**Kick-off: tracked remote-controlled diesel flail mower**

Our dealers sell to grounds contractors and council teams who clear road banks, ditches and orchards. Their people now walk those slopes behind a mower. They want a tracked diesel flail mower, steered by radio from safe ground. We plan 300 a year.

**Work**
- Grass, brambles and thin woody growth, four hours a day, with refuelling. Expect rain, dust and stones.
- Cut at least 900 mm wide, with the height adjustable from 30 mm or lower to 70 mm or higher.
- Build the cutter and its drive for 29 N m at the rotor.
- Work on banks of up to 25°: up, down and across. Travel at 2.5 km/h or more and turn on the spot.
- Raise the cutting head by radio until nothing under it is lower than 70 mm.

**Size**
- It must fit a trailer bed of 2.0 m by 1.5 m and weigh no more than 450 kg.
- It must pass under boughs 900 mm up. Guard the engine from above against boughs that push with 500 N.

**Safety**
- Losing the radio signal, or pressing a stop button on the machine, must stop the tracks and shut down the engine.
- The cutter must disengage while the engine runs, and stand still within 8 s of that.
- The engine must not start with the cutter engaged.
- Stones and feet must be kept from the blades on all sides while mowing.

**Fits with**
- 24 V electrics, as on the customers' other machines.
- Recovery from the rear by winch with the tracks locked: 3.6 kN in all, through 12 mm shackle pins.

Dealers service these machines with hand tools and buy wearing parts from ordinary catalogues. Choose belts, bearings and fasteners accordingly.

**Design reasoning**

**What the bank and the trailer ask for**

At the 450 kg limit, a 25° climb with a rolling resistance of 0.1 needs 450 × 9.81 × (sin 25° + 0.1 cos 25°) = 2.27 kN. At 2.5 km/h that is 1.6 kW. The other load cases are 29 N m at the rotor, a jammed head with the lift pushing, 500 N on the engine guard and 3.6 kN at the rear.

**Cutter in front, engine low between the tracks**

A rotor under the engine would shorten the machine. But the engine I want measures 561 mm from its feet to the top of its air cleaner. Add a 30 mm cut, a 302 mm blade circle, 32 mm of clearance and a 13 mm engine plate, and it stands 938 mm high. The limit is 900 mm, so the head goes in front.

The hull is 514 mm wide, with a 150 mm rubber track on each side. The tracks measure 846 mm over both. On a 25° side slope, a centre of mass on the centreline would have to lie 401 / tan 25° = 860 mm up before the machine tipped. The whole machine is 799 mm high.

**Electric tracks, fed by the diesel**

Steering on the spot needs two independent drives. Batteries alone would need about 3.1 kWh for four hours at half the climbing power. That is about thirteen 12 V, 20 Ah lead batteries, or 78 kg. Instead the engine drives a 28 V, 2.8 kW generator by belt, and two such batteries buffer it.

Each track has a 1 kW brushless motor, a 40:1 gearbox and a spring-applied brake. It gives 114 N m rated and 228 N m peak. The 13-tooth sprocket has a pitch radius of 103.5 mm, so both tracks pull 2.2 kN rated. At 75 rpm they run at 2.9 km/h. The sprocket overhangs the gearbox shaft's shoulder by 44 mm: 2.2 kN peak gives 97 N m, or 37 MPa of bending in the 30 mm shaft; the torque adds 43 MPa of shear. A 6.35 mm doubler spreads that load into the side plate.

**A cutter that stops while the engine runs**

A centrifugal clutch would turn the cutter whenever the engine runs fast enough to feed the tracks. I use a belt idler pulled in by a hand lever. Released, its arm drops the belts slack and presses a lined shoe on the driven pulley. The same arm closes the switch in the starter circuit.

The lever's cable pulls through a spring: 170 N + 20 mm × 20 N/mm = 570 N. That takes about 150 N at the knob, which is firm but brief.

**Lifting about a turning shaft**

Belts straight from crank to rotor would see their centre distance grow from 615 to 702 mm as the head rises. So the head hinges on a cross shaft. Two B belts run from crank to cross shaft and two more from there to the rotor, and lifting changes neither length. Each stage is 125 to 140 mm, so 23 N m at the crank becomes 29 N m at 2,870 rpm.

A 6 kN actuator lifts the head. I estimate up to 345 N m to hold it. Over the shortest arm, 86 mm with the head at its lowest, that is 4.0 kN. The lift takes 90 mm / 5 mm/s = 18 s. Slots in the lift lugs let the head ride up over ground without moving the actuator.

**Rotor and guards**

Twenty pairs of blades stand in opposed pairs on a double helix, so their forces and couples cancel. Each blade pulls on its bolt with about 0.1 kg × 0.105 m × (300 rad/s)² = 0.9 kN. The rotor is a 90 × 5 mm tube in two UCF206 flange bearings.

A folded 3 mm hood covers it. Hinged steel flaps, a bar and a rubber skirt close the front. A steel deflector and a second skirt close the rear, and the skids close the sides.

**What carries the head**

A ground roller would have to sit behind the rotor, almost under the hinge, where it has no lever to lift the head. Two skids and two 250 mm gauge wheels form a frame instead. The head bolts into it at four tilts, to cut at 19, 38, 59 or 81 mm.

**Pieces for 300 a year**

This volume doesn't call for press tools or castings. Hull, hood, skids and guards are laser-cut plate, folded where needed and welded, then painted. That asks for simple folds and few sheet thicknesses. The ballast bars are sawn from 70 × 50 mm flat steel. Shafts, wheels and hubs are turned. Pulleys are turned from iron bar, with bore and grooves in one chucking.

The rotor is welded whole and straightened. Its journals, left 0.4 mm oversize a side, are then ground, and it is balanced before any blade goes on.

Engine, generator, gearmotors, tracks, belts, bearings, actuator and gauge wheels are bought.

**Wiring and stopping**

Batteries, motor drivers and control board sit in a sealed-lid box at the rear. Traction power runs through a 125 A fuse, a key isolator and a contactor. The stop button breaks the supply of contactor, brakes, lift relays and fuel solenoid, and a lost signal should switch off the same loads. Leads pass the box walls in grommets, and those to the fuel solenoid, lift and clutch switch run along the hull in rubber-lined clips. Two Bowden cables work clutch and throttle. There are no hydraulic hoses.

**Assembly and service**

The hull takes rollers, gearmotors and tracks first, then clutch, engine, generator and actuator. The head is built aside, with the rotor rising into it through slots in the end plates. It slides into its right-hand bush, and a bolted pin closes the left hinge. Engine belts, guards, rear box, cage and lid follow.

The side belt case comes off with four screws. The cage, held by six bolts, comes off before the engine's belt guard is lifted out. Screws at the idlers tension the tracks.

**Against the brief**

*Cut:* met, 993 mm wide against 900, and 19 to 81 mm high against 30 to 70. Brambles and thin wood are to be tested.

*29 N m at the rotor:* as a load on the drive, met in the shafts, with 9 MPa of shear in the 25 mm seats; the belts' rating at 207 N each isn't shown and must come from their maker. As a steady output it is just missed: the engine's rated torque gives 28.9 N m before belt losses. On hard climbs there is clearly less, as the tracks then draw 2 × 48 A × 24 V = 2.3 kW of the engine's 8.6 kW. A larger engine is a question for the buyer.

*Speed:* met, 2.9 km/h against 2.5.

*25° banks:* climbing isn't shown: the rated pull holds up to 437 kg, just 2% above the estimated 430 kg with fuel. A 45:1 gearbox, giving 2.5 kN at 2.6 km/h, must be agreed with its maker. Across, a mass 300 mm up may lie 401 − 300 × tan 25° = 261 mm off centre. Grip, sideways offset of the mass and engine lubrication on slopes are to be tested. Descending, the gauge wheels prop the front while the head is down. Without ballast, I estimate, the machine would pitch forward at 25° with the head raised 10°, and at 20° with it fully up: its 391 kg would then lie 300 mm up and 109 mm behind the front idlers' axles. Two steel bars welded across the rear add 28 kg, 775 mm behind those axles and 202 mm up. The limit becomes (391 × 109 + 28 × 775) / (391 × 300 + 28 × 202) = 0.52, or 27°. That margin is small: braking at 0.05 g uses it up, so softer braking or more ballast must be worked out, then tested.

*Turning on the spot:* met on gentle ground: skidding at a friction of 0.7 takes 0.7 × 4.2 kN × 0.48 m / 4 = 353 N m and rolling 147 N m, of the tracks' 766 N m. The gauge wheels don't steer, so the head must be raised. The ballast allows that at a standstill on banks of up to 25°, where turning is to be tested.

*Head lift:* met, 83 mm against 70 under the skids at the highest cut setting, the worst case.

*Trailer, height, mass:* size is met at 1,635 × 1,283 mm and 799 mm high. With the head partly raised the length grows to 1,701 mm at most, which still fits. Mass is estimated at 421 kg, or about 430 kg with fuel, oil and leads, and must be weighed.

*Engine guard:* met. Hoops alone would end above the crankshaft, with the fuel tank and most of the rocker cover ahead of them. So a bow of the same 28 mm tube reaches forward from their front legs, 35 mm past the tank, and leaves the filler free. On one front corner of it, 500 N × 0.26 m = 130 N m gives 111 MPa. The weakest tube, the stay between the hoops, sees 157 MPa; the steel yields at 235.

*Stopping:* the stop button is met by the circuit, but the brakes' torque is still to be agreed: a 25° bank asks 2.3 N m at each motor. Signal loss relies on the receiver's failsafe and the control board, and is to be tested. The rotor brake should take about 6 s, to be tested. It works only through the hand lever, so stopping the cutter alone from safe ground is missed; after a radio stop the rotor runs down with the engine. An electric drive that lets go without power must replace the lever, so that radio and stop button brake the rotor too; its force has to be worked out.

*Start interlock:* met. A recoil starter would bypass the switch, so the engine is ordered for electric start only, with a plain vented cover over its fan.

*Stones and feet:* to be tested with the head down, and missed with it up, as a raised rotor is open from below and may still turn. The head is lifted only to turn or travel. Whenever the lift carries the head, a switch must tell the control board to keep the rotor at rest.

*Four hours a day:* the generator's 100 A just covers the tracks' 96 A at rated load and leaves 4 A for everything else, so long climbs may draw on the batteries. That, heat, rain and dust are to be tested.

*24 V:* met, by two 12 V batteries in series.

*Recovery:* met. Four lugs take 900 N each, 8 MPa in shear at their 13 mm holes, which take the 12 mm pins.

*Service:* met for belts, bearings, tracks and screws, which are catalogue parts. Blades, their bushes, sprockets, rollers, idlers, skids and skirts are our own parts, so there it is missed. The rotor must be laid out for catalogue blades and bushes; whether the others may stay ours is a question for the buyer. Balancing a repaired rotor needs a workshop.

Two limits remain. Ground humps between the skids can be scalped, and the gauge wheels lock against a 69 mm step, so the head is lifted over anything above 50 mm.

**Open points**

Not yet in the model that follows:
- holding up its release: clutch drive, rotor lock, rotor for catalogue blades, track gearing, softer braking or more ballast

design.py (build123d, millimetres) builds the pieces and their assembly, and ends with product, the parts list, where each made piece names the folder of its shop programs. Its other words: bodies: what moves as one, the first standing still; joins: how the copies of a body hold; joints: a tree, each at 0 in the pose drawn; stops: copies that meet at the end of a range; loops: pins that close a linkage; couples: gears, screws, belts and cables; followers: pushed along until they touch; rolls: how it runs on the floor; springs: their two ends; cables: drawn only; order: each copy with the way it comes from, and how far; show: about six seconds of the product at work; along: threaded on before the wire is fixed; pushed: stays until it is moved on; yearly: how many are made in a year; spec: the ratings, loads, sizes and flows of such a product; drives: what moves each axis. Part 1 of 5:

FILE: design.py
"""Tracked remote-controlled diesel flail mower. x to the right, y forward from the rear wall, z up from the floor."""
import math
from functools import cache

from build123d import *


# Stock plate
THIN = 1.9  # 14 gauge
SHEET = 3.04  # 11 gauge
PLATE = 4.76  # 3/16 inch
STRONG = 6.35  # 1/4 inch
THICK = 9.53  # 3/8 inch
HEAVY = 12.7  # 1/2 inch
BEND_R = {THIN: 2, SHEET: 3.2, PLATE: 5.5, STRONG: 8}
EDGE_BREAK = 0.3  # on open cut edges: drawn where it is dressed by hand; left undrawn where the mill or the tumbler makes it
SLIP = 0.02  # off a shaft that a hub slides on
GRIP = 0.01  # onto a shaft that a bearing is pressed on
CLEAR = {3: 3.4, 4: 4.5, 5: 5.5, 6: 6.6, 8: 9, 10: 11}  # ISO 273, medium
FLATS = {3: 5.5, 4: 7, 5: 8, 6: 10, 8: 13, 10: 16}  # ISO 4032
NUT_H = {3: 2.4, 4: 3.2, 5: 4.7, 6: 5.2, 8: 6.8, 10: 8.4}
SIDES = (-1, 1)

# Hull
HULL = 257  # half the width
INSIDE = HULL - PLATE
FLOOR = 105  # underside of the pan
WALL_TOP = 402  # behind the lid's skirt
DECK = 476  # top of lid and shelves
WAIST = 400  # top of the sides ahead of the shelves
FLOOR_TOP = FLOOR + SHEET
DRAIN_D = 16
KEEL = 98  # lower edge of the sides
NOSE_Y = 840
NOSE_TOP = 290
NOSE_FACE = NOSE_Y - 6
NOSE_EAR = (-60, 445)  # x of its foot, z of its top: it braces the left horn
NOSE_WINDOW = ((-212, -119), (223, 310))  # for the lift actuator and its pin, however the head is shimmed
HORN_POST_FOOT = 218
SHELF_X = (207, 263)
SHELF_Y = (214, 478)
FENDER_Z = 304
FENDER_W = 90
FENDER_L = 320
FENDER_R = 35
FENDER_HOLES = [(53, 137), (53, 197)]
MEMBER_Y = (335, 575)  # cross members that carry the track beams
MEMBER_W = 60
MEMBER_H = 40
MEMBER_WALL = 3
BED_X = (-29, 125)  # engine plate
BED_Y = (238, 645)
BED_EAR = (-46, 365)  # x, y: behind the flywheel it widens for the generator's posts
BED_Z = FLOOR_TOP + MEMBER_H
HITCH_X = (-158, -111, 111, 158)
HITCH_Y = 20
HITCH_Z = 85
HITCH_R = 15
TOW_BAR = (176, 40, 20)  # length, width, height
TOW_BAR_WALL = 2
BALLAST = (70, 50)  # height and depth of a bar
BALLAST_Z = (155, 249)  # the contactor's screws are reached between the bars
BOSS_D = 25  # tapped M10
BOSS_L = 47
SHORT_BOSS_L = 22
TAB_W = 24
TAB_EYES = (19, 42)  # from the wall to the holes of a cable tab

# Lid
LID_HALF = 260
LID_FRONT = 199
LID_REAR = -PLATE  # its skirt laps over the rear wall
LID_SKIRT = 390  # lower edge
LID_CREASE = 110  # where the slope begins
LID_REAR_Z = 437
LID_PIVOT = (187, 462)
LID_NOTCH = 4  # behind the pivot: the open lid clears the hinge ears
LID_OPEN = 125  # degrees; far enough past centre to stay open on a slope
LID_SLOPE = math.degrees(math.atan2(DECK - LID_REAR_Z, LID_CREASE - LID_REAR))
LID_SEAL = (12, 6)  # foam under the lid
WALL_SEAL = (10, 4)  # foam behind its skirt
HANDLE_Y = 25
HANDLE_SPAN = 90
HANDLE_H = 26
BEACON_AT = (36, 142)
BEACON_BASE = 110  # diameter
BEACON_LENS = 88  # diameter
BEACON_H = 90
BEACON_PCD = 50
LATCH_X = 185
LATCH_Z = 398

# Cage
CAGE_D = 28
CAGE_WALL = 2.5
CAGE_R = 45  # bend radius
CAGE_X = 277  # centre of a hoop
CAGE_TOP = 785
CAGE_FRONT = 500
CAGE_LEAN = 8  # degrees, rear legs
CAGE_BAR_Y = (252, 440)
STAY_D = 19
STAY_WALL = 2
STAY_Z = 732
CAGE_BOW = (760, 705)  # y of its front, z: past the fuel tank and below the stay
POST = 40  # square tube
POST_WALL = 5
POST_Y = 145
POST_TOP = 447
POST_FOOT = FENDER_Z + SHEET
LEG_END_Z = 382
LEG_BOLT_Z = 408
FOOT_X = (232, 278)
FOOT_Y = (482, 546)
FOOT_BOLTS = [(243, 533), (267, 533)]
FOOT_LEG_X = 252
FOOT_Z = WAIST + THICK

# Tracks, 150 x 50 x 37
TRACK_X = 348
TRACK_W = 150
TRACK_PITCH = 50
TRACK_LINKS = 37
CARCASS = 16  # thickness of the band
TREAD = 16  # height of the lugs
CORD = 4.5  # pitch line, from the inner face
HORN_H = 20  # guide horns
SHOULDER = (22, 9)  # width and fall at the edge

# Sprockets
SPROCKET = (110, 165)  # y, z
TEETH = 13
TOOTH_H = 10
SPROCKET_R = TEETH * TRACK_PITCH / (2 * math.pi) - CORD
SPROCKET_SPIGOT = 50
SPROCKET_PCD = 84
HUB_D = 106
HUB_L = 50
HUB_FLANGE = 14
HUB_X = TRACK_X + HEAVY / 2 - HUB_L - 0.35
HUB_FACE = TRACK_X - HEAVY / 2 - HUB_X

# Rollers, idlers and their beams
ROLLER_R = 50
IDLER_R = 70
WHEEL_W = 80
WHEEL_GAP = 42  # groove for the guide horns
WHEEL_BORE = 42
ROLLER_ROOT = ROLLER_R - HORN_H - 2
IDLER_ROOT = IDLER_R - HORN_H - 10
ROLLER_Y = (270, 420, 570)
ROLLER_Z = TREAD + CARCASS + ROLLER_R
IDLER_Y = 750
IDLER_Z = TREAD + CARCASS + IDLER_R
IDLER_SLACK = 20  # travel to slip the track on
WHEEL_BEARING = (20, 47, 14)  # 6204-2RS
RING_PRESS = 0.02  # N7 seats
COLLAR_D = 28
COLLAR_L = 3.75
WHEEL_FLOAT = 0.5  # so that the bolts never squeeze the bearings
AXLE_L = WHEEL_W + 2 * COLLAR_L + WHEEL_FLOAT
AXLE_BORE = 10.5
BEAM_HALF = AXLE_L / 2 + STRONG
BEAM_Z = (62, 158)
BEAM_Y = (232, 790)
BEAM_WEB_END = 640
FORK_ROOT = (127, 15)  # z, radius: the round ends below the bend
TENSION_BLOCK = (30, 30, 20)
TENSION_OFF = 13
TENSION_LUG_Y = 694

# Gearmotors and generator
GEAR_R = 55
GEAR_OFFSET = 70  # from output shaft to motor
GEAR_RATIO = 40
GEAR_PILOT = 62
GEAR_SHAFT = 30
GEARBOX_L = 66
MOTOR_L = 108
BRAKE_L = 26
GEAR_BOLTS = [(y, z) for y in (-28, 62) for z in (-34, 34)]
BRAKE_X = INSIDE - GEARBOX_L - MOTOR_L - BRAKE_L / 2
DOUBLER_Y = (8, 298)  # from the rear wall to the cross member
BRACKET_Z = SPROCKET[1] + GEAR_R + 5  # clear of the gearmotors
BRACKET_X = (-40, 120)
BRACKET_BOLTS = [(x, y) for x, front in ((-28, 320), (108, 330)) for y in (255, front)]  # the generator slides between the heads of the right pair
GENERATOR = (294, BRACKET_Z + THICK + 68)  # y, z
GENERATOR_R = 65
GENERATOR_PULLEY = 75
GENERATOR_FEET = [(x, y) for x in (0, 80) for y in (-74, 74)]
GENERATOR_SLOT = 20  # travel to fit and tension its belt

# Engine, 192F type
CRANK_H = 155  # above the feet
CRANK = (505, BED_Z + HEAVY + CRANK_H)  # y, z
ENGINE_FEET = [(x, y) for x in (-10, 90) for y in (-116, 116)]
CLEANER_AT = (-193, -85)  # engine sizes are taken from the crankshaft
CLEANER_R = 50
CLEANER_Z = (206, 396)
CLEANER_SCREWS = [(270, 352), (192, 264)]  # degrees round it, z
MUFFLER_X = (-107, 152)
MUFFLER_Y = (-160, -76)
MUFFLER_Z = (208, 292)
TAIL_PIPE_TURN = 20  # degrees to the rear: it blows past the air cleaner and ahead of the controls
TANK_X = (-128, 146)
TANK_Y = (85, 232)
TANK_Z = (195, 342)

# Belts and pulleys, ISO 4183 grooves
B_BELT = (17, 11, 4.2)  # top width, height, pitch line below the top
A_BELT = (13, 8, 3.3)
GROOVE_ANGLE = 34
SMALL_PULLEY = 125  # pitch diameter
LARGE_PULLEY = 140  # pitch diameter
GROOVE_PITCH = 19
GROOVE_DEPTH = 14
PULLEY_HUB_D = 56
PULLEY_HUB_L = 20.5
PULLEY_RIM = 44
PULLEY_RECESS = 18
PULLEY_BORE = 25
PULLEY_L = PULLEY_HUB_L + PULLEY_RIM
PULLEY_GROOVES = [PULLEY_HUB_L + (PULLEY_RIM + s * GROOVE_PITCH) / 2 for s in SIDES]
ENGINE_PULLEY_X = 127
GENERATOR_GROOVE = 11
KEY_W = 8  # DIN 6885
KEY_H = 7
KEY_L = 32
KEY_SEAT = 4
KEY_TOP = 3.3
KEY_AT = 23  # middle of the key from the shaft's shoulder
END_WASHER_D = 40
TAP_DEPTH = 26
JOCKEY_R = 62.5  # the idlers on the belts' backs
JOCKEY_W = 42  # between its flanges
JOCKEY_MID = 31.5  # from its seat
JOCKEY_SLEEVE = 48

# Clutch and its lever
HINGE = (895, 405)  # y, z of the cross shaft, about which the head lifts
CLUTCH_PIVOT_AT = (108, 215)  # distance and degrees from the cross shaft
CLUTCH_ARM = (142, 193)  # from the pivot to the idler, with the clutch in
CLUTCH_CRANK = (58, 250)  # to the cable
CLUTCH_SPRING_ARM = (103, 207)  # to the return spring
CLUTCH_SWING = 19  # degrees
CLUTCH_X = 201
CLUTCH_HUB_D = 30
CLUTCH_HUB_L = 50.5
CLUTCH_PIN_L = 51.5
CLUTCH_PIN_HEAD = (28, 3)
CLUTCH_ANCHOR_Z = 122  # the return spring's lower eye
SPRING_EYE_D = 6
SPRING_EAR_R = 6.5  # small enough to lie inside the spring's hooks
DRUM_R = LARGE_PULLEY / 2 + B_BELT[2]
SHOE_ANGLE = 226  # where the brake meets the drum
LINING = (18, 30, 5)
KEEPER_D = 20  # pins that lift the slack belts out of the engine pulley
KEEPER_L = 104
KEEPER_R = 80
KEEPER_ANGLES = (116, 311)
SWITCH_AT = (780, 267)  # y, z of the start interlock's tab: idler and arm swing on past it as the brake's lining wears
SWITCH_NECK = (-12, 22)
SWITCH_TIP = 40
SWITCH_TRAVEL = 12
EYE_D = 7
EYE_R = 10
LEVER_Z = 362
LEVER_LEAN = 44  # degrees back, with the clutch in
LEVER_SWING = 40
LEVER_W = 16
LEVER_L = 245
LEVER_EYE = (72, 16)  # from the pivot to the cable, and degrees ahead of the bar: the eye swings through the upright, in line with the cable
LEVER_HUB = 36
LEVER_X = HULL + POST + 5  # beyond the thin nut of its stud
GATE_X = (262, 323)
GATE_Y = (18, 160)
GATE_TAB_X = 293
GATE_DROP = 66
GATE_EAR = (324, 34)
GATE_TOOTH = 3.5  # between the notches
GATE_PLAY = 0.6
LEVER_SHIFT = 4.5  # outward, to pass the tooth
THROTTLE_AT = (277, 418)
THROTTLE_SCREWS = 16
BOWDEN_SLOT = (345, 355)
ADJUSTER_L = 30
CABLE_TAB_Y = (224, 610)
BAFFLE_X = 137  # the inboard wall of the belt drive
BAFFLE_Y = (578, 775)
BAFFLE_TOP = 500
GUARD_X = (116, INSIDE - SHORT_BOSS_L)
GUARD_LINE = [(486, 455), (900, 492), (965, 460), (983, 415), (983, 352)]
GUARD_SKIRT = (10, 362, 112)  # from, to, depth
GUARD_CHEEK_X = BAFFLE_X + SHEET
GUARD_CHEEK_Y = 742
GUARD_TIE = (760, 440)
GUARD_BOSSES = [(600, 382), (760, 382)]
REAR_GUARD_X = (119, INSIDE - BOSS_L)
REAR_GUARD_LINE = [(232, 245), (232, 322), (362, 452), (476, 452)]
REAR_GUARD_BOSSES = [(385, 418), (435, 418)]

# Head
HEAD_HALF = 522  # over the end plates
LIFT = (-5, 41)  # degrees
HOOD_HALF = HEAD_HALF - STRONG
ROTOR = (1102, 170)  # y, z
HOOD_LINE = [(900, 138), (900, 272), (1005, 357), (1135, 357), (1386, 252), (1386, 151)]
HOOD_BEAM = (40, 50, 3)  # width, height, wall
CROSS_TUBE_D = 51
CROSS_TUBE_WALL = 4
HOUSING_D = 62
HOUSING_L = 75
HOUSING_SPIGOT = 12
HOUSING_X = (215, 565)
CROSS_BEARING = (25, 52, 18)  # 2205-2RS C3, self-aligning
CROSS_SHAFT_D = 30
SPACER_D = 32
SPACER_L = 3
CROSS_FLOAT = 0.5  # the outer rings slide in H7 seats, this far between their shoulders
SHAFT_END = PULLEY_L - PULLEY_RECESS - 2
BUSH_D = 76
BUSH_L = 31
BUSH_FLANGE = 112
BUSH_PCD = 94
BUSH_T = 14
BUSH_PLAY = 0.5
PIN_D = 20
PIN_NECK = 32
PIN_FLANGE = 80
PIN_PCD = 60
PIN_T = 10
PIN_BUSH_D = 23
PIN_BUSH_L = 12
PIN_PLAY = 0.2  # on each side of the lift bracket
SHIM = (20, 28, 2)  # DIN 988; two lie on each side of it, and are moved over to line up the belts
HORN_R = 46
HORN_Y = 728
LIFT_BRACKET_X = -233
TUBE_BRACKET_X = 278
GUSSET = (60, 95)
CASE_LINE = [(822, 400), (822, 436), (862, 481), (932, 481), (1200, 197), (1200, 150), (1200, 80), (990, 80), (822, 355)]
CASE_X = (529.5, 653)
CASE_POSTS_AT = [(7, 272), (5, 26)]  # from which corner of the rim, and how far along it
CASE_RIM_BOLT_X = 610
CASE_BACK_BOLTS = [(900, 450), (842, 372), (832, 300), (945, 368)]
EAR_TOP = 462  # of the right end plate
TENSIONER = (967, 261)  # y, z of the side belts' idler
TENSIONER_ANGLE = 41  # its way, across the belts
TENSIONER_TRAVEL = (-8, 23)
TENSIONER_PLATE = (60, 76)
TENSIONER_SLOTS = 50  # apart
TENSIONER_POST = 50
TENSIONER_TAB = 60  # from the post
FLAP_ROD = (1384, 138)  # y, z
FLAP_ROD_D = 12
FLAPS = 8
FLAP_PITCH = 128.2
FLAP_W = 122
FLAP_DROP = 116  # down to the cut; pushed right back, it stays 15 clear of the blades
SKIRT_T = 5  # rubber, behind the rotor
SKIRT_Z = (12, 170)
DEFLECTOR_Z = (60, 170)
SKIRT_BOLTS = [(160 * k, 155) for k in range(-3, 4)]  # x, z
SIGHT_Y = 1262
SIGHT_POST = (15, 25)  # flat bar
SIGHT_Z = (243, 440)
SIGHT_BOLTS = (258, 295)
RAIL_D = 12
RAIL_Z = 329
SLOT_COVER = (108, 44, 142)  # width, lower and upper edge

# Skids, gauge wheels and front guard. They make one frame that stays on the ground; the head is bolted higher or lower in it
CUT_SETTINGS = (0, 5, 10, 15)
SKID_BOLTS = [(1293, 225), (1353, 225)]  # the end plate has a pair of holes for each setting
SKID_HEEL_BOLT = (965, 60)  # the skid has a hole for each setting
SKID_Z = (108, 245)  # its top, under the rotor bearing and ahead of it
SKID_SWEEP = 420  # from the hinge: it clears the posts on the end plate at every setting
SOLE_X = (517, 567)
SOLE_Z = 8  # underside, 11 below the lowest cut
SOLE_LINE = [(935, 38), (975, SOLE_Z + PLATE), (1280, SOLE_Z + PLATE), (1330, 38)]  # its top skin
GAUGE_R = 125
GAUGE_AT = (1455, GAUGE_R)  # y, z
GAUGE_W = 60
GAUGE_RIM = 198
GAUGE_WALL = 5.6
GAUGE_RIBS = 8
GAUGE_HUB = (51, 68)  # diameter, length
GAUGE_BEARING = (25, 36)  # bore, outside
GAUGE_ROLLERS = 13
GAUGE_PLAY = 0.15  # off the axle
GAUGE_COLLAR = (40, 18)  # diameter, length
BAR = (40, 40, 3)  # the front bar: width, height, wall
BAR_AT = (1475, 165)  # y, z
BAR_BOLTS = [BAR_AT, (BAR_AT[0], 202)]
BAR_FRONT = BAR_AT[0] + BAR[0] / 2
BAR_Z = (BAR_AT[1] - BAR[1] / 2, BAR_AT[1] + BAR[1] / 2)
FRONT_STUDS = [(x, BAR_AT[1]) for x, _ in SKIRT_BOLTS]
SKIRT_STUD = (6, 20)  # ISO 13918 PT: thread, length
STUD_FLANGE = (7.5, 1)

# Lift actuator
LIFT_X = -163
LIFT_BASE = (583, 178)  # y, z of its pin in the hull
LIFT_PIN = (844, 280)  # y, z of its pin in the head
LIFT_PIN_D = 10
LIFT_PIN_L = (50, 60)
CLEVIS_HEAD = (18, 4)  # ISO 2341 B
CLEVIS_HOLE = (3.2, 4.5)  # diameter, and from the end
CLEVIS_WASHER = (10.5, 20, 2)
R_CLIP = (2.5, 45)  # wire, length
R_CLIP_RISE = 5  # degrees, toward its loop at the rear
LIFT_GAPS = (29.5, 46)  # between the lugs
LIFT_FLOAT = 45  # slots that let the head ride over the ground
LIFT_SLOT_RISE = 12  # degrees, to the rear
LIFT_SHUT = 270  # from pin to pin
LIFT_STROKE = 100
LIFT_OUT = math.dist(LIFT_BASE, LIFT_PIN) - LIFT_SHUT
LIFT_EYE = 28
LIFT_ROD_D = 25
LIFT_TUBE_D = 38
LIFT_GEAR = (18, 63)  # from the base pin
LIFT_MOTOR = (42, 92, 46)  # diameter, length, offset

# Rotor
ROTOR_D = 90  # cold-drawn cylinder tube EN 10305-2, bore 80 H9
ROTOR_WALL = 5
ROTOR_HALF = 496
DISC_D = 96
STUB_D = 35
JOURNAL_D = 30
STUB_START = 335
STUB_PLAY = 0.05  # in its disc and ring
STUB_STOCK = 0.4  # on each side of the journals and the pulley seat, ground off after welding
STUB_RELIEF = (2.5, 0.3)  # width and depth of the undercut at each shoulder, DIN 509
SPIGOT_D = ROTOR_D - 2 * ROTOR_WALL - 0.1
DISC_T = 10
DISC_SPIGOT = 8
RING_X = 343
RING_T = 12
PLUG_WELD = 10
ROTOR_SLOT = 50
STATIONS = 20  # pairs of blades
STATION_PITCH = 49
STATION_TURN = 36  # degrees along each helix
STATION_START = 36  # degrees, of the first pair
WEIGHT = (12, 30)  # a balance weight: height, and degrees round the tube
WEIGHT_X = 480
WEIGHT_TURN = -70  # degrees; the balancing machine gives each rotor's own places and sizes
FLAIL_R = 70  # from the rotor axis to the blade bolts
LUG_R = 17
BUSH_OD = 16
BUSH_BORE = 10.2
BLADE_BUSH_L = 11
FLAIL_GAP = BLADE_BUSH_L + 0.2  # between two lugs as welded; the bolt draws them onto the bush
BLADE_W = 32
BLADE_SHANK = 42
BLADE_TIP = 47
BLADE_BEND = 35
BLADE_R = 9
BLADE_BEVEL = 30
BLADE_LAND = 0.8  # left at the edge
UCF_SIDE = 108  # UCF206
UCF_BOLTS = 83
UCF_FLANGE = 14
UCF_HUB = 31
UCF_MID = 18
UCF_SEAT = 62
UCF_RIM = 39.7
UCF_RING = (2.1, 40.2)

# Electrics in the rear box
BULKHEAD_Y = 172
BULKHEAD_TOP = 470
TRAY_Z = 243
TRAY_PLAY = 1.5  # to each wall of the welded, coated hull
TRAY_REAR = SHEET + TRAY_PLAY
TRAY_TOP = TRAY_Z + SHEET
TRAY_HALF = INSIDE - TRAY_PLAY
TRAY_LUG_EYE = 15  # from the wall to the tapped hole
TRAY_HOLE = 8  # for M6: 1 of play each way
TRAY_BOLTS = [(s * (INSIDE - TRAY_LUG_EYE), z) for s in SIDES for z in (290, 440)]  # x, z: through the upright
SHELF_BOLTS = [(x, SHEET + TRAY_LUG_EYE) for x in (-200, -105, 105, 200)]  # x, y: through the shelf's rear edge
TRAY_WASHER = (6.4, 18, 1.6)  # ISO 7093
GROMMET_HOLE = 32
GROMMET_BORE = 26
BULKHEAD_GROMMETS = [(-217, 330), (217, 330)]
CONTACTOR_STUDS = 40  # apart; a socket reaches each through the grommet above it
TRAY_GROMMETS = [(-150, 32), (-CONTACTOR_STUDS / 2, 32), (CONTACTOR_STUDS / 2, 32), (150, 32)]
BATTERY = (181, 77, 167)  # length, width, height
BATTERY_Y = 127
STRAP_Y = 144
STRAP_W = 30
STRAP_BOLT = 207
BATTERY_PAD = (330, 25, 3)
PAD_GAP = 2.5  # the pad is squeezed to this
PANEL_HALF = 204
PANEL_Y = 88
PANEL_TOP = 425
PANEL_FOOT = 52
PANEL_BOLT = (70, 32)
PANEL_TAB = 30
DRIVER = (112, 136, 46)  # width, height, depth
DRIVER_AT = (142, 352)  # x, z
DRIVER_HOLES = (92, 124)
BOARD = (160, 90, 1.6)
BOARD_Z = 318
BOARD_HOLES = [*[(a * 75, b * 40) for a in SIDES for b in SIDES], (10.5, -32), (-5, 32)]
STANDOFF_L = 12
PLUGS = {"J2": (-56, 36), "J1": (-20, 36), "J11": (14, 36), "J4": (-73, 14), "J3": (-73, -12), "J5": (30, 14), "J7": (-60, -37), "J6": (-40, -37),
         "J9": (-20, -37), "J8": (0, -37), "J10": (20, -37), "J12": (38, -37), "J13": (73, 0)}
PLUG_H = 8
RECEIVER_AT = (-40, 398)  # x, z
FUSE_AT = (36, 398)
SMALL_FUSE_AT = (-228, 70)
CHARGE_FUSE_AT = (228, 70)
SMALL_PITCH = 56
MODULE_T = 3.5  # flanges of the drivers and holders
CONTACTOR_Z = 202
CONTACTOR_PITCH = 38
ISOLATOR_AT = (24, 345)  # y, z
ISOLATOR_PITCH = 50
STOP_AT = (72, 380)  # y, z: at the rear corner beside the isolator, over the fender and away from the exhaust
AERIAL_AT = (50, 208)  # x, y; on a tongue of the lid, ahead of the beacon
AERIAL_L = 65
CLINCH_HOLE = {3: 4.2, 6: 8.7}
STANDOFF_HOLE = 4.2
CLIPS = [(-1, 350, 310), (-1, 600, 310), (-1, 450, 190), (1, 320, 190), (1, 650, 190)]  # side, y, z: leads of fuel solenoid, lift and clutch switch
CLIP_ARM = 11

UP = (Align.CENTER, Align.CENTER, Align.MIN)
DOWN = (Align.CENTER, Align.CENTER, Align.MAX)


def polar(r, degrees, about=(0, 0)):
    return about[0] + r * math.cos(math.radians(degrees)), about[1] + r * math.sin(math.radians(degrees))


def turned(point, degrees, about):
    return polar(math.dist(point, about), math.degrees(math.atan2(point[1] - about[1], point[0] - about[0])) + degrees, about)


def ring_of(about, pcd, count=4, start=45):
    return [polar(pcd / 2, start + k * 360 / count, about) for k in range(count)]


def outline(points):
    """A face through (u, v) corners; (u, v, r) rounds that corner."""
    ends, edges = [], []
    for k, p in enumerate(points):
        a, b, c = (Vector(*q[:2]) for q in (points[k - 1], p, points[(k + 1) % len(points)]))
        if len(p) < 3 or not p[2]:
            ends.append((b, b))
            continue
        u, v = (a - b).normalized(), (c - b).normalized()
        half = math.radians(u.get_angle(v)) / 2
        ends.append((b + u * (p[2] / math.tan(half)), b + v * (p[2] / math.tan(half))))
        edges.append(Edge.make_three_point_arc(ends[-1][0], b + (u + v).normalized() * (p[2] / math.sin(half) - p[2]), ends[-1][1]))
    edges += [Edge.make_line(ends[k - 1][1], ends[k][0]) for k in range(len(ends)) if (ends[k - 1][1] - ends[k][0]).length > 1e-6]
    face = Face(Wire.combine(edges)[0])
    return face if face.normal_at().Z > 0 else -face


def bent(line, t, r=None):
    """The section of a folded sheet: one skin runs through the corners of line, the metal lies to its right."""
    r = r or BEND_R[t]
    p = [Vector(*q) for q in line]
    right = [Vector((b - a).Y, -(b - a).X).normalized() for a, b in zip(p, p[1:])]
    near, far = [line[0]], [tuple(p[0] + right[0] * t)[:2]]
    for corner, u, v in zip(p[1:], right, right[1:]):
        outside = u.cross(v).Z < 0
        near.append((corner.X, corner.Y, r + t * outside))
        far.append((*tuple(corner + (u + v) * (t / (1 + u.dot(v))))[:2], r + t * (not outside)))
    return outline([*near, line[-1], tuple(p[-1] + right[-1] * t)[:2], *far[::-1]])


def rectangle(u, v, r=0):
    return outline([(u[0], v[0], r), (u[1], v[0], r), (u[1], v[1], r), (u[0], v[1], r)])


def wrap(wheels, out=0):
    """The straights and arcs of a band that runs anticlockwise round (u, v, r) wheels, out beyond them; a negative r presses on its back."""
    runs = []
    for a, b in zip(wheels, wheels[1:] + wheels[:1]):
        way = math.degrees(math.atan2(b[1] - a[1], b[0] - a[0]) - math.acos((a[2] - b[2]) / math.dist(a[:2], b[:2])))
        runs.append((polar(a[2] + out, way, a), polar(b[2] + out, way, b), way))
    edges = []
    for wheel, (start, end, way), (after, _, next_way) in zip(wheels[1:] + wheels[:1], runs, runs[1:] + runs[:1]):
        turn = (next_way - way) % 360 - 360 * (wheel[2] < 0)
        edges += [Edge.make_line(start, end), Edge.make_three_point_arc(end, polar(wheel[2] + out, way + turn / 2, wheel), after)]
    return edges


def hull(wheels, out=0):
    return Face(Wire(wrap(wheels, out)))


def dressed(blank, t, is_open):
    """A sheet t thick that neither mill nor tumbler takes, with its open cut edges broken by hand; is_open picks each smooth run of them by a point on it."""
    with BuildPart() as sheet:
        add(blank)
        normals = {}
        for face in sheet.faces():
            for edge in face.edges().filter_by(lambda e: abs(e.length - t) > 0.01 and is_open(e @ 0.5)):
                normals.setdefault(edge, []).append(face.normal_at(edge @ 0.5))
        chamfer([edge for edge, ways in normals.items() if abs(ways[0].dot(ways[-1])) < 0.5], EDGE_BREAK)
    return sheet.part


def leg_y(z):
    """Where the cage's leaning rear leg stands at height z."""
    return POST_Y + (z - POST_TOP) * math.tan(math.radians(CAGE_LEAN))


def on_x(x, at, side=1):
    """A place whose z axis points to the right (1) or left (-1), with its x axis upward."""
    return Plane((x, *at), x_dir=(0, 0, 1), z_dir=(side, 0, 0)).location


def on_y(x, y, z, side=1):
    """A place whose z axis points forward (1) or back (-1), with its x axis to the right."""
    return Plane((x, y, z), x_dir=(1, 0, 0), z_dir=(0, side, 0)).location


def either(side, x, t):
    """The left face of a plate t thick that lies from x outward on that side."""
    return Pos(x if side > 0 else -x - t, 0, 0)


def on_rim(corner, far):
    """A place on the belt case's rim, with its z axis outward."""
    a, b = (Vector(CASE_RIM_BOLT_X, *p) for p in CASE_LINE[corner:corner + 2])
    along = (b - a).normalized()
    return Plane(a + along * far, x_dir=(1, 0, 0), z_dir=Vector(1, 0, 0).cross(along)).location


LEVER_PIVOT = (leg_y(LEVER_Z), LEVER_Z)
CLUTCH_PIVOT = polar(*CLUTCH_PIVOT_AT, HINGE)
CLUTCH_IDLER = polar(*CLUTCH_ARM, CLUTCH_PIVOT)
CLUTCH_EYE = polar(*CLUTCH_CRANK, CLUTCH_PIVOT)
CLUTCH_SPRING_EYE = polar(*CLUTCH_SPRING_ARM, CLUTCH_PIVOT)
SPRING_X = CLUTCH_X + THICK / 2
IN_PULLEY_X = HOUSING_X[0] - SPACER_L
SHOE_PLACE = (Pos(IN_PULLEY_X - PULLEY_HUB_L / 2, *turned(polar(DRUM_R, SHOE_ANGLE, HINGE), -CLUTCH_SWING, CLUTCH_PIVOT))
              * Rot(SHOE_ANGLE - CLUTCH_SWING - 90, 0, 0))
KEEPERS = [polar(KEEPER_R, a, CRANK) for a in KEEPER_ANGLES]
TENSIONER_PLACE = Plane((HEAD_HALF, *TENSIONER), x_dir=(0, *polar(1, TENSIONER_ANGLE)), z_dir=(1, 0, 0)).location
TENSIONER_BOLTS = [tuple((TENSIONER_PLACE * Pos(sum(TENSIONER_TRAVEL) / 2, s * TENSIONER_SLOTS / 2)).position)[1:] for s in SIDES]
RIM_PLACES = [on_rim(*at) for at in CASE_POSTS_AT]
CASE_POSTS = [tuple((p * Pos(0, 0, -THIN - BOSS_D / 2)).position)[1:] for p in RIM_PLACES]
TRACK_WHEELS = [(*SPROCKET, SPROCKET_R), (ROLLER_Y[0], ROLLER_Z, ROLLER_R), (IDLER_Y, IDLER_Z, IDLER_R)]
TOOTH_START = 165  # angle of the first sprocket tooth
UCF_HOLES = ring_of(ROTOR, UCF_BOLTS * math.sqrt(2))


# ---------------------------------------------------------------- hull
def side_plate(side):
    """The hull's side: it carries the gearmotor, the lid's pivot and the head's hinge."""
    under, ear = BULKHEAD_TOP, 11.5
    rear = [(0, FLOOR), (40, KEEL), (745, KEEL), (NOSE_Y, 210), (NOSE_Y, NOSE_TOP + 10, 20)]
    if side > 0:
        horn = [(HINGE[0] + 64, HINGE[1] - 50, 45), (HINGE[0] + 64, HINGE[1] + 64, 58), (HINGE[0] - 55, HINGE[1] + 64, 40), (785, WAIST, 20)]
    else:
        horn = [(HINGE[0] + 52, HINGE[1] - HORN_R, 44), (HINGE[0] + 52, HINGE[1] + HORN_R, 44), (HORN_Y, HINGE[1] + HORN_R, 10),
                (HORN_Y - 88, WAIST, 20)]
    deck = [(SHELF_Y[1], WAIST), (SHELF_Y[1], DECK - SHEET), (SHELF_Y[0] + 3, DECK - SHEET), (SHELF_Y[0] + 3, 438, 4), (LID_PIVOT[0] + ear, 438, 4),
            (LID_PIVOT[0] + ear, under, ear),
            (LID_CREASE + 1, under), (0, under - (LID_CREASE + 1) * math.tan(math.radians(LID_SLOPE)))]
    with BuildPart() as plate:
        with BuildSketch(Plane.YZ):
            add(outline(rear + horn + deck))
            with Locations(*[(y, FLOOR_TOP + MEMBER_H / 2) for y in MEMBER_Y]):
                Rectangle(MEMBER_W + 0.5, MEMBER_H + 0.5, mode=Mode.SUBTRACT)
            with Locations(SPROCKET):
                Circle(GEAR_PILOT / 2 + 0.2, mode=Mode.SUBTRACT)
                with Locations(*GEAR_BOLTS):
                    Circle(CLEAR[10] / 2, mode=Mode.SUBTRACT)
            with Locations(LID_PIVOT):
                Circle(6 / 2, mode=Mode.SUBTRACT)
            with Locations(HINGE):
                Circle((BUSH_D if side > 0 else PIN_NECK) / 2 + 0.2, mode=Mode.SUBTRACT)
            with Locations(*ring_of(HINGE, BUSH_PCD if side > 0 else PIN_PCD)):
                Circle(CLEAR[8] / 2, mode=Mode.SUBTRACT)
            if side > 0:
                with Locations(LEVER_PIVOT, CLUTCH_PIVOT, *KEEPERS, *GUARD_BOSSES, *REAR_GUARD_BOSSES):
                    Circle(CLEAR[10] / 2, mode=Mode.SUBTRACT)
                with Locations(BOWDEN_SLOT):
                    SlotOverall(80, 24, mode=Mode.SUBTRACT)
            else:
                with Locations(STOP_AT):
                    Circle(22.3 / 2, mode=Mode.SUBTRACT)
                with Locations(ISOLATOR_AT):
                    Circle(16, mode=Mode.SUBTRACT)
                    with GridLocations(0, ISOLATOR_PITCH, 1, 2):
                        Circle(CLEAR[5] / 2, mode=Mode.SUBTRACT)
            with Locations(*[(y, z - CLIP_ARM) for s, y, z in CLIPS if s == side]):
                Circle(CLEAR[5] / 2, mode=Mode.SUBTRACT)
        extrude(amount=PLATE)
    return plate.part


def make_left_side_plate():
    return side_plate(-1)


def make_right_side_plate():
    return side_plate(1)


def make_horn_doubler():  # it takes the hinge pin's bolts and carries its load back to the horn post
    half, front = PIN_FLANGE / 2, HINGE[0] + 44
    with BuildPart() as doubler:
        with BuildSketch(Plane.YZ):
            add(outline([(HORN_Y + 10, HINGE[1] - half, 10), (front, HINGE[1] - half, 38), (front, HINGE[1] + half, 38),
                         (HORN_Y + 10, HINGE[1] + half, 10)]))
            with Locations(HINGE):
                Circle(PIN_NECK / 2 + 0.2, mode=Mode.SUBTRACT)
            with Locations(*ring_of(HINGE, PIN_PCD)):
                Circle(8 / 2, mode=Mode.SUBTRACT)
        extrude(amount=THICK)
    return doubler.part


def make_gearbox_doubler():  # it carries the overhung sprocket's pull to the rear wall and the cross member
    with BuildPart() as doubler:
        with BuildSketch(Plane.YZ):
            add(rectangle(DOUBLER_Y, (SPROCKET[1] - GEAR_R, SPROCKET[1] + GEAR_R), 15))
            with Locations(SPROCKET):
                Circle(GEAR_PILOT / 2 + 1, mode=Mode.SUBTRACT)
                with Locations(*GEAR_BOLTS):
                    Circle(CLEAR[10] / 2, mode=Mode.SUBTRACT)
        extrude(amount=STRONG)
    return doubler.part


def hull_pan_blank():
    """Rear wall, floor and nose in one folded sheet."""
    with BuildPart() as pan:
        with BuildSketch(Plane.YZ):
            add(bent([(NOSE_FACE, NOSE_EAR[1]), (NOSE_FACE, 213), (741, FLOOR), (0, FLOOR), (0, WALL_TOP)], SHEET))
        extrude(amount=INSIDE, both=True)
        with BuildSketch(Plane.XZ.offset(-NOSE_FACE)):
            add(outline([(MEMBER_H - INSIDE, NOSE_EAR[1]), (NOSE_EAR[0], NOSE_TOP, 30), (INSIDE, NOSE_TOP), (INSIDE, NOSE_EAR[1])]))
            add(rectangle(*NOSE_WINDOW, 8))
        extrude(amount=SHEET, mode=Mode.SUBTRACT)
        with BuildSketch(Plane.XZ):
            with Locations((0, CONTACTOR_Z)), GridLocations(CONTACTOR_PITCH, 0, 2, 1):
                Circle(CLEAR[5] / 2)
            with Locations(*[(s * LATCH_X, CATCH_Z - CATCH_HX) for s in SIDES]), GridLocations(CATCH_PITCH, 0, 2, 1):
                SlotCenterToCenter(CATCH_SET, CLEAR[3], rotation=90)
        extrude(amount=-SHEET, mode=Mode.SUBTRACT)
        with BuildSketch(Plane.XY.offset(FLOOR)):  # drains
            with Locations(*[(s * 200, y) for s in SIDES for y in (35, 455, 690)]):
                Circle(DRAIN_D / 2)
        extrude(amount=SHEET, mode=Mode.SUBTRACT)
    return pan.part


def make_hull_pan():
    return dressed(hull_pan_blank(), SHEET, lambda p: abs(p.X) < INSIDE - 1 and (p.Y > 2 * SHEET or p.Z > WALL_TOP - 1))


def box_tube(length, w, h, wall):
    with BuildPart() as tube:
        with BuildSketch(Plane.YZ):
            RectangleRounded(w, h, 1.5 * wall)
            RectangleRounded(w - 2 * wall, h - 2 * wall, 0.5 * wall, mode=Mode.SUBTRACT)
        extrude(amount=length / 2, both=True)
    return tube.part


def round_tube(length, d, wall):
    with BuildPart() as tube:
        with BuildSketch(Plane.YZ):
            Circle(d / 2)
            Circle(d / 2 - wall, mode=Mode.SUBTRACT)
        extrude(amount=length / 2, both=True)
    return tube.part


def make_cross_member():
    return box_tube(2 * (TRACK_X - BEAM_HALF), MEMBER_W, MEMBER_H, MEMBER_WALL)


def make_horn_post():  # with the nose's ear it takes the head's side loads
    return box_tube(NOSE_EAR[1] - HORN_POST_FOOT, MEMBER_W, MEMBER_H, MEMBER_WALL)


def baffle_blank():
    nose, member = NOSE_FACE - SHEET, MEMBER_Y[1] + MEMBER_W / 2 + 4
    with BuildPart() as baffle:
        with BuildSketch(Plane.YZ):
            add(outline([(member, FLOOR_TOP), (735, FLOOR_TOP), (nose, 222), (nose, NOSE_TOP + 15, 5), (BAFFLE_Y[1], NOSE_TOP + 15, 10),
                         (BAFFLE_Y[1], BAFFLE_TOP, 20), (BAFFLE_Y[0], BAFFLE_TOP, 10), (BAFFLE_Y[0], BED_Z + 4, 4), (member, BED_Z + 4, 4)]))
            with Locations(GUARD_TIE):
                Circle(CLEAR[6] / 2, mode=Mode.SUBTRACT)
        extrude(amount=SHEET)
    return baffle.part


def make_baffle():
    return dressed(baffle_blank(), SHEET, lambda p: p.Z > BAFFLE_TOP - 1)


def make_actuator_lug():
    (y, z), flat_top = LIFT_BASE, MEMBER_W / 2 - 5
    with BuildPart() as lug:
        with BuildSketch(Plane.YZ):
            add(outline([(MEMBER_Y[1] - flat_top, BED_Z), (MEMBER_Y[1] + flat_top, BED_Z), (y + 14, z + 14, 14), (y - 14, z + 14, 14)]))
            with Locations(LIFT_BASE):
                Circle(LIFT_PIN_D / 2 + 0.15, mode=Mode.SUBTRACT)
        extrude(amount=PLATE / 2, both=True)
    return lug.part


def make_tow_bar():
    return box_tube(*TOW_BAR, TOW_BAR_WALL)


def make_ballast_bar():  # two keep the machine from pitching forward on a bank with its head up
    with BuildPart() as bar:
        Box(2 * HULL, BALLAST[1], BALLAST[0], align=(Align.CENTER, Align.MAX, Align.CENTER))
        chamfer(bar.edges().group_by(Axis.Y)[0], 2)
    return bar.part


def make_engine_plate():
    (left, right), (rear, front), (ear, step) = BED_X, BED_Y, BED_EAR
    with BuildPart() as plate:
        with BuildSketch():
            add(outline([(ear, rear, 8), (right, rear, 8), (right, front, 8), (left, front, 8), (left, step, 6), (ear, step, 8)]))
            with Locations((0, CRANK[0])), Locations(*[(x, y) for x, y in ENGINE_FEET]):
                Circle(10 / 2, mode=Mode.SUBTRACT)
            with Locations((sum(BED_X) / 2, sum(MEMBER_Y) / 2)):
                RectangleRounded(80, 120, 20, mode=Mode.SUBTRACT)
        extrude(amount=HEAVY)
    return plate.part


def make_shelf():
    with BuildPart() as shelf:
        with BuildSketch():
            with Locations((0, sum(SHELF_Y) / 2)):
                RectangleRounded(SHELF_X[1] - SHELF_X[0], SHELF_Y[1] - SHELF_Y[0], 2)
        extrude(amount=SHEET)
    return shelf.part


def make_fender():
    with BuildPart() as fender:
        with BuildSketch():
            add(outline([(0, 2), (FENDER_W, 2, FENDER_R), (FENDER_W, FENDER_L, FENDER_R), (0, FENDER_L)]))
            with Locations(*FENDER_HOLES):
                Circle(CLEAR[8] / 2, mode=Mode.SUBTRACT)
        extrude(amount=SHEET / 2, both=True)
    return fender.part


def make_hitch_lug():
    with BuildPart() as lug:
        with BuildSketch(Plane.YZ):
            add(outline([(HITCH_Y - HITCH_R, FLOOR), (HITCH_Y - HITCH_R, HITCH_Z - HITCH_R, HITCH_R), (HITCH_Y + 14, HITCH_Z - HITCH_R, HITCH_R),
                         (HITCH_Y + 50, FLOOR - 4), (HITCH_Y + 50, FLOOR)]))
            with Locations((HITCH_Y, HITCH_Z)):
                Circle(6.5, mode=Mode.SUBTRACT)
        extrude(amount=STRONG / 2, both=True)
    return lug.part


def make_cage_post():
    """A leaning socket for the cage's rear leg, with both ends cut level."""
    lean = math.radians(CAGE_LEAN)
    length, skew = (POST_TOP - POST_FOOT) / math.cos(lean), POST / 2 * math.tan(lean)
    with BuildPart() as post:
        with BuildSketch(Plane.YZ):
            Polygon((-POST / 2, -skew), (POST / 2, skew), (POST / 2, length + skew), (-POST / 2, length - skew), align=None)
        extrude(amount=POST / 2, both=True)
        with BuildSketch(Plane.XY.offset(-POST)):
            RectangleRounded(POST, POST, 1.5 * POST_WALL)
            RectangleRounded(POST - 2 * POST_WALL, POST - 2 * POST_WALL, 0.5 * POST_WALL, mode=Mode.SUBTRACT)
        extrude(amount=length + 2 * POST, mode=Mode.INTERSECT)
        with Locations((0, 0, (LEVER_Z - POST_FOOT) / math.cos(lean))):
            Cylinder(CLEAR[10] / 2, POST, rotation=(0, 90, 0), mode=Mode.SUBTRACT)
        with Locations((0, 0, (LEG_BOLT_Z - POST_FOOT) / math.cos(lean))):
            Cylinder(CLEAR[8] / 2, POST, rotation=(90, 0, 0), mode=Mode.SUBTRACT)
    return post.part


def make_cage_pad():
    with BuildPart() as pad:
        with BuildSketch():
            add(rectangle(FOOT_X, FOOT_Y, 4))
            with Locations(*FOOT_BOLTS):
                Circle(8 / 2, mode=Mode.SUBTRACT)
        extrude(amount=THICK / 2, both=True)
    return pad.part


def boss(length, depth, d=BOSS_D, tap=10):
    with BuildPart() as part:
        Cylinder(d / 2, length, align=UP)
        chamfer(part.edges().group_by(Axis.Z)[-1], 1)
        with Locations((0, 0, length)):
            Hole(tap / 2, depth)
    return part.part


def make_boss():
    return boss(BOSS_L, TAP_DEPTH)


def make_short_boss():
    return boss(SHORT_BOSS_L, SHORT_BOSS_L)


def cross_tapped(length, d, z):
    with BuildPart() as post:
        add(boss(length, TAP_DEPTH))
        with Locations((0, 0, z)):
            Cylinder(d / 2, BOSS_D + 2, rotation=(0, 90, 0), mode=Mode.SUBTRACT)
    return post.part


def make_case_post():
    return cross_tapped(CASE_X[1] - HEAD_HALF, 6, CASE_RIM_BOLT_X - HEAD_HALF)


def make_tensioner_post():
    return cross_tapped(TENSIONER_POST, 8, TAB_EYES[0] - STRONG)


def make_guard_spacer():
    return ring(CLEAR[10], BOSS_D, BOSS_L)


def make_belt_keeper():
    return boss(KEEPER_L, TAP_DEPTH, KEEPER_D)


def tab(eyes, d):
    end = eyes[-1] + TAB_W / 2
    with BuildPart() as part:
        with BuildSketch():
            add(outline([(0, -TAB_W / 2), (end, -TAB_W / 2, 10), (end, TAB_W / 2, 10), (0, TAB_W / 2)]))
            with Locations(*[(x, 0) for x in eyes]):
                Circle(d / 2, mode=Mode.SUBTRACT)
        extrude(amount=STRONG / 2, both=True)
    return part.part


def make_spring_lug():  # the clutch's return spring hooks into it
    top = CLUTCH_ANCHOR_Z - FLOOR_TOP
    with BuildPart() as lug:
        with BuildSketch(Plane.YZ):
            add(hull([(0, top, SPRING_EAR_R), (0, 0, TAB_W / 2)]))
            Rectangle(TAB_W, TAB_W, align=(Align.CENTER, Align.MAX), mode=Mode.SUBTRACT)
            with Locations((0, top)):
                Circle(SPRING_EYE_D / 2, mode=Mode.SUBTRACT)
        extrude(amount=STRONG / 2, both=True)
    return lug.part


def make_anchor_tab():  # it holds the clutch's switch
    return tab([SPRING_X - GUARD_CHEEK_X], CLEAR[10])


def make_cable_tab():  # stop of a Bowden cable, or of the side belts' draw bolt
    return tab(TAB_EYES, CLEAR[8])


def make_tray_lug():  # four carry the rear edge of the battery tray's shelf, and four hold its upright
    return tab([TRAY_LUG_EYE], 6)


def make_catch_pad():  # it brings a catch plate out to the lid's skirt
    with BuildPart() as pad:
        with BuildSketch():
            RectangleRounded(16, 22, 2)
            with GridLocations(0, CATCH_PITCH, 1, 2):
                Circle(CLEAR[3] / 2, mode=Mode.SUBTRACT)
        extrude(amount=PLATE)
    return pad.part

def make_lever_gate():
    """A slotted plate with a notch for the clutch lever at each end; its hanging tab carries the throttle."""
    top, r, ear = POST_TOP + PLATE, BEND_R[PLATE] + PLATE, GATE_EAR
    edge = lambda lean, z, way: LEVER_PIVOT[0] - (z - LEVER_Z) * math.tan(math.radians(lean)) + way * LEVER_W / 2 / math.cos(math.radians(lean))
    slot = (edge(LEVER_LEAN, top, -1) - GATE_PLAY, edge(LEVER_LEAN - LEVER_SWING, POST_TOP, 1))
    tooth = (edge(LEVER_LEAN, POST_TOP, 1), edge(LEVER_LEAN - LEVER_SWING, top, -1) - GATE_PLAY)
    notch = (CAGE_X + POST / 2 - POST_WALL, POST_Y - POST / 2 + POST_WALL - 1)
    with BuildPart() as gate:
        with BuildSketch(Plane.XY.offset(POST_TOP)):
            add(outline([(GATE_X[0], GATE_Y[0] + r), (GATE_TAB_X + 5, GATE_Y[0] + r), (GATE_TAB_X + 5, GATE_Y[0] + 4),
                         (ear[0] + 10, GATE_Y[0] + 4, 6), (ear[0] + 10, ear[1] + 12, 6),
                         (GATE_X[1], ear[1] + 20, 6), (GATE_X[1], GATE_Y[1], 6), (notch[0], GATE_Y[1], 2), (*notch, 3), (GATE_X[0], notch[1], 2)]))
            add(rectangle((LEVER_X - GATE_PLAY, LEVER_X + STRONG + LEVER_SHIFT), slot), mode=Mode.SUBTRACT)
            add(rectangle((LEVER_X - 2, LEVER_X + GATE_TOOTH), tooth))
            with Locations(ear):
                Circle(3.5, mode=Mode.SUBTRACT)
        extrude(amount=PLATE)
        with BuildSketch(Plane.YZ.offset(GATE_X[0])):
            add(bent([(GATE_Y[0], top - GATE_DROP), (GATE_Y[0], top), (GATE_Y[0] + r + 1, top)], PLATE))
        extrude(amount=GATE_TAB_X - GATE_X[0])
        with BuildSketch(Plane.XZ.offset(-GATE_Y[0])):
            with Locations(THROTTLE_AT), GridLocations(THROTTLE_SCREWS, 0, 2, 1):
                Circle(CLEAR[5] / 2)
        extrude(amount=-PLATE, mode=Mode.SUBTRACT)
    return gate.part


# ---------------------------------------------------------------- running gear
def track_beam_blank():
    """A channel over the rollers; its legs run on as the idler's fork."""
    low, top = BEAM_Z
    with BuildPart() as beam:
        with BuildSketch(Plane.XZ.offset(-BEAM_Y[0])):
            add(bent([(-BEAM_HALF, low), (-BEAM_HALF, top), (BEAM_HALF, top), (BEAM_HALF, low)], STRONG))
        extrude(amount=BEAM_Y[0] - BEAM_Y[1])
        with BuildSketch(Plane.YZ):
            add(outline([(BEAM_Y[0], low, 12), (BEAM_Y[1], low, 28), (BEAM_Y[1], top - 22, 28), (BEAM_WEB_END, *FORK_ROOT), (BEAM_WEB_END, top + 1),
                         (BEAM_Y[0], top + 1)]))
            with Locations(*[(y, ROLLER_Z) for y in ROLLER_Y]):
                Circle(CLEAR[10] / 2, mode=Mode.SUBTRACT)
            SlotCenterPoint((BEAM_Y[1], IDLER_Z), (IDLER_Y - IDLER_SLACK, IDLER_Z), CLEAR[10], mode=Mode.SUBTRACT)
        extrude(amount=BEAM_HALF + 1, both=True, mode=Mode.INTERSECT)
    return beam.part


def make_track_beam():
    return dressed(track_beam_blank(), STRONG, lambda p: abs(p.Z - ROLLER_Z) > 1 or p.Y > BEAM_WEB_END)


def make_tension_lug():
    with BuildPart() as lug:
        with BuildSketch():
            add(outline([(0, -20), (2 * TENSION_OFF, -13, 8), (2 * TENSION_OFF, 13, 8), (0, 20)]))
            with Locations((TENSION_OFF, 0)):
                Circle(CLEAR[10] / 2, mode=Mode.SUBTRACT)
        extrude(amount=THICK / 2, both=True)
    return lug.part


def tension_block(d):
    with BuildPart() as block:
        Box(*TENSION_BLOCK, align=UP)
        Hole(d / 2)
    return block.part


def make_tension_block():
    return tension_block(CLEAR[10])


def make_tapped_block():  # the inboard one: one bolt from outside clamps the idler
    return tension_block(10)


def track_wheel(r, root):
    """It runs on the track either side of the guide horns."""
    seat, wide = WHEEL_BEARING[1] - RING_PRESS, WHEEL_BEARING[2]
    half = [(WHEEL_BORE / 2, WHEEL_W / 2 - wide), (seat / 2, WHEEL_W / 2 - wide), (seat / 2, WHEEL_W / 2 - 0.5), (seat / 2 + 0.5, WHEEL_W / 2),
            (r - 2, WHEEL_W / 2), (r, WHEEL_W / 2 - 2), (r, WHEEL_GAP / 2), (root, WHEEL_GAP / 2)]
    with BuildPart() as wheel:
        with BuildSketch(Plane.XZ):
            add(outline(half + [(u, -v) for u, v in half[::-1]]))
        revolve(axis=Axis.Z)
    return wheel.part


def make_roller():
    return track_wheel(ROLLER_R, ROLLER_ROOT)


def make_idler():
    return track_wheel(IDLER_R, IDLER_ROOT)


def make_axle():
    with BuildPart() as axle:
        Cylinder((WHEEL_BEARING[0] - SLIP) / 2, AXLE_L)
        chamfer(axle.edges().filter_by(GeomType.CIRCLE), 0.8)
        Hole(AXLE_BORE / 2)
    return axle.part


def ring(bore, d, length):
    with BuildPart() as part:
        with BuildSketch():
            Circle(d / 2)
            Circle(bore / 2, mode=Mode.SUBTRACT)
        extrude(amount=length)
    return part.part


def make_axle_collar():
    return ring(WHEEL_BEARING[0] + 0.2, COLLAR_D, COLLAR_L)


def make_sprocket():
    with BuildPart() as sprocket:
        with BuildSketch():
            Circle(SPROCKET_R)
            with PolarLocations(0, TEETH):
                add(outline([(SPROCKET_R - 3, -11), (SPROCKET_R + TOOTH_H, -6, 3), (SPROCKET_R + TOOTH_H, 6, 3), (SPROCKET_R - 3, 11)]))
            Circle(SPROCKET_SPIGOT / 2 + 0.15, mode=Mode.SUBTRACT)
            with Locations(*ring_of((0, 0), SPROCKET_PCD)):
                Circle(CLEAR[10] / 2, mode=Mode.SUBTRACT)
            with PolarLocations(69, 8, 22.5):
                Circle(16, mode=Mode.SUBTRACT)
        extrude(amount=HEAVY / 2, both=True)
    return sprocket.part


def keyed_bore(d):
    with BuildSketch() as bore:
        Circle(d / 2)
        Rectangle(d / 2 + KEY_TOP, KEY_W, align=(Align.MIN, Align.CENTER))
    return bore.sketch


def keyway(d, z):
    """The seat of a key in a shaft along z."""
    with BuildSketch(Plane((d / 2 - KEY_SEAT, 0, z), x_dir=(0, 0, 1), z_dir=(1, 0, 0))) as seat:
        SlotOverall(KEY_L, KEY_W)
    return seat.sketch


def make_sprocket_hub():
    with BuildPart() as hub:
        with BuildSketch(Plane.XZ):
            add(outline([(0, 0), (27, 0), (28, 1), (28, HUB_FACE - HUB_FLANGE), (HUB_D / 2, HUB_FACE - HUB_FLANGE), (HUB_D / 2, HUB_FACE),
                         (SPROCKET_SPIGOT / 2, HUB_FACE), (SPROCKET_SPIGOT / 2, HUB_L - 1), (SPROCKET_SPIGOT / 2 - 1, HUB_L), (0, HUB_L)]))
        revolve(axis=Axis.Z)
        extrude(keyed_bore(GEAR_SHAFT), amount=HUB_L, mode=Mode.SUBTRACT)
        with Locations(*ring_of((0, 0), SPROCKET_PCD)):
            Hole(10 / 2)
    return hub.part


def make_end_washer():
    return ring(CLEAR[10], END_WASHER_D, STRONG)


def make_generator_post():
    return boss(BRACKET_Z - BED_Z - HEAVY, TAP_DEPTH, tap=8)


def make_generator_bracket():
    """It stands on four posts of the engine plate, so that the belt's pull stays in that plate."""
    (left, right), rear, front, step = BRACKET_X, GENERATOR[0] - 90, GENERATOR[0] + 90, GENERATOR[0] + 50
    with BuildPart() as bracket:
        with BuildSketch():
            add(outline([(left, rear, 8), (right, rear, 8), (right, front, 8), (left + 20, front, 8), (left, step, 8)]))
            with Locations(*BRACKET_BOLTS):
                Circle(CLEAR[8] / 2, mode=Mode.SUBTRACT)
            with Locations((0, GENERATOR[0])), Locations(*GENERATOR_FEET):
                Circle(8 / 2, mode=Mode.SUBTRACT)
        extrude(amount=THICK)
    return bracket.part


# ---------------------------------------------------------------- belt drives
def groove(d, rim, z, belt):
    """The four corners of a V-groove of pitch diameter d, in a rim of that radius."""
    top, _, above = belt
    flank = math.tan(math.radians(GROOVE_ANGLE / 2))
    root = d / 2 + above - GROOVE_DEPTH * top / B_BELT[0]
    half = lambda r: top / 2 + (r - d / 2 - above) * flank
    return [(rim, z - half(rim)), (root, z - half(root)), (root, z + half(root)), (rim, z + half(rim))]


def pulley(d, generator=False, drum=False):
    rim = d / 2 + B_BELT[2]
    if generator:
        start = [(rim - 1, 0), (rim, 1), *groove(d, rim, GENERATOR_GROOVE, A_BELT)]
    elif drum:
        start = [(rim - 1, 0), (rim, 1)]
    else:
        start = [(PULLEY_HUB_D / 2 - 1, 0), (PULLEY_HUB_D / 2, 1), (PULLEY_HUB_D / 2, PULLEY_HUB_L), (rim, PULLEY_HUB_L)]
    grooves = [corner for z in PULLEY_GROOVES for corner in groove(d, rim, z, B_BELT)]
    with BuildPart() as part:
        with BuildSketch(Plane.XZ):
            add(outline([(0, 0), *start, *grooves, (rim, PULLEY_L - 1), (rim - 1, PULLEY_L), (d / 2 - 18, PULLEY_L),
                         (d / 2 - 18, PULLEY_L - PULLEY_RECESS), (0, PULLEY_L - PULLEY_RECESS)]))
        revolve(axis=Axis.Z)
        extrude(keyed_bore(PULLEY_BORE), amount=PULLEY_L, mode=Mode.SUBTRACT)
    return part.part


def make_engine_pulley():
    return pulley(SMALL_PULLEY, generator=True)


def make_small_pulley():
    return pulley(SMALL_PULLEY)


def make_large_pulley():
    return pulley(LARGE_PULLEY)


def make_brake_pulley():
    return pulley(LARGE_PULLEY, drum=True)


def make_cross_shaft():
    body = (HOUSING_X[1] - HOUSING_X[0]) / 2 - CROSS_BEARING[2]
    seat = body + CROSS_BEARING[2] + SPACER_L
    with BuildPart() as shaft:
        Cylinder((PULLEY_BORE - SLIP) / 2, 2 * (seat + SHAFT_END))
        chamfer(shaft.edges().filter_by(GeomType.CIRCLE), 1)
        Cylinder((CROSS_BEARING[0] + GRIP) / 2, 2 * (seat - SPACER_L))
        with Locations(Pos(0, 0, seat - SPACER_L), Pos(0, 0, SPACER_L - seat) * Rot(180, 0, 0)):  # lead-ins of the bearing seats
            Cone((CROSS_BEARING[0] + GRIP) / 2, (PULLEY_BORE - SLIP) / 2, SPACER_L, align=UP)
        Cylinder(CROSS_SHAFT_D / 2, 2 * body)
        for s in SIDES:
            extrude(keyway(PULLEY_BORE, s * (seat + KEY_AT)), amount=KEY_H, mode=Mode.SUBTRACT)
        with Locations(Pos(0, 0, seat + SHAFT_END), Pos(0, 0, -seat - SHAFT_END) * Rot(180, 0, 0)):
            Cylinder(10 / 2, TAP_DEPTH, align=DOWN, mode=Mode.SUBTRACT)
    return shaft.part


def make_pulley_spacer():
    return ring(PULLEY_BORE + 0.2, SPACER_D, SPACER_L)


def make_clutch_arm():
    """Its long end carries the idler; as that leaves the belts, its short end puts the brake on."""
    back = LINING[2] + PLATE
    heel = [(-15, back), (24, back), (30, 30), (10, 48), (-15, back + 10)]
    with BuildPart() as arm:
        with BuildSketch(Plane.YZ):
            add(hull([(*CLUTCH_PIVOT, 21.5), (*CLUTCH_IDLER, 15)]))
            add(hull([(*CLUTCH_SPRING_EYE, SPRING_EAR_R), (*polar(CLUTCH_SPRING_ARM[0], CLUTCH_ARM[1], CLUTCH_PIVOT), 14)]))
            add(outline([tuple((SHOE_PLACE * Pos(0, *p)).position)[1:] for p in heel]))
            with Locations(CLUTCH_PIVOT):
                Circle(CLUTCH_HUB_D / 2 + 0.15, mode=Mode.SUBTRACT)
            with Locations(CLUTCH_IDLER):
                Circle(10 / 2, mode=Mode.SUBTRACT)
            with Locations(CLUTCH_SPRING_EYE):
                Circle(SPRING_EYE_D / 2, mode=Mode.SUBTRACT)
        extrude(amount=THICK)
    return arm.part


def make_clutch_hub():
    return ring(PIN_BUSH_D, CLUTCH_HUB_D, CLUTCH_HUB_L)


def make_clutch_crank():
    with BuildPart() as crank:
        with BuildSketch(Plane.YZ):
            add(hull([(*CLUTCH_PIVOT, 22), (*CLUTCH_EYE, EYE_R)]))
            with Locations(CLUTCH_PIVOT):
                Circle(CLUTCH_HUB_D / 2 + 0.15, mode=Mode.SUBTRACT)
            with Locations(CLUTCH_EYE):
                Circle(EYE_D / 2, mode=Mode.SUBTRACT)
        extrude(amount=STRONG / 2, both=True)
    return crank.part
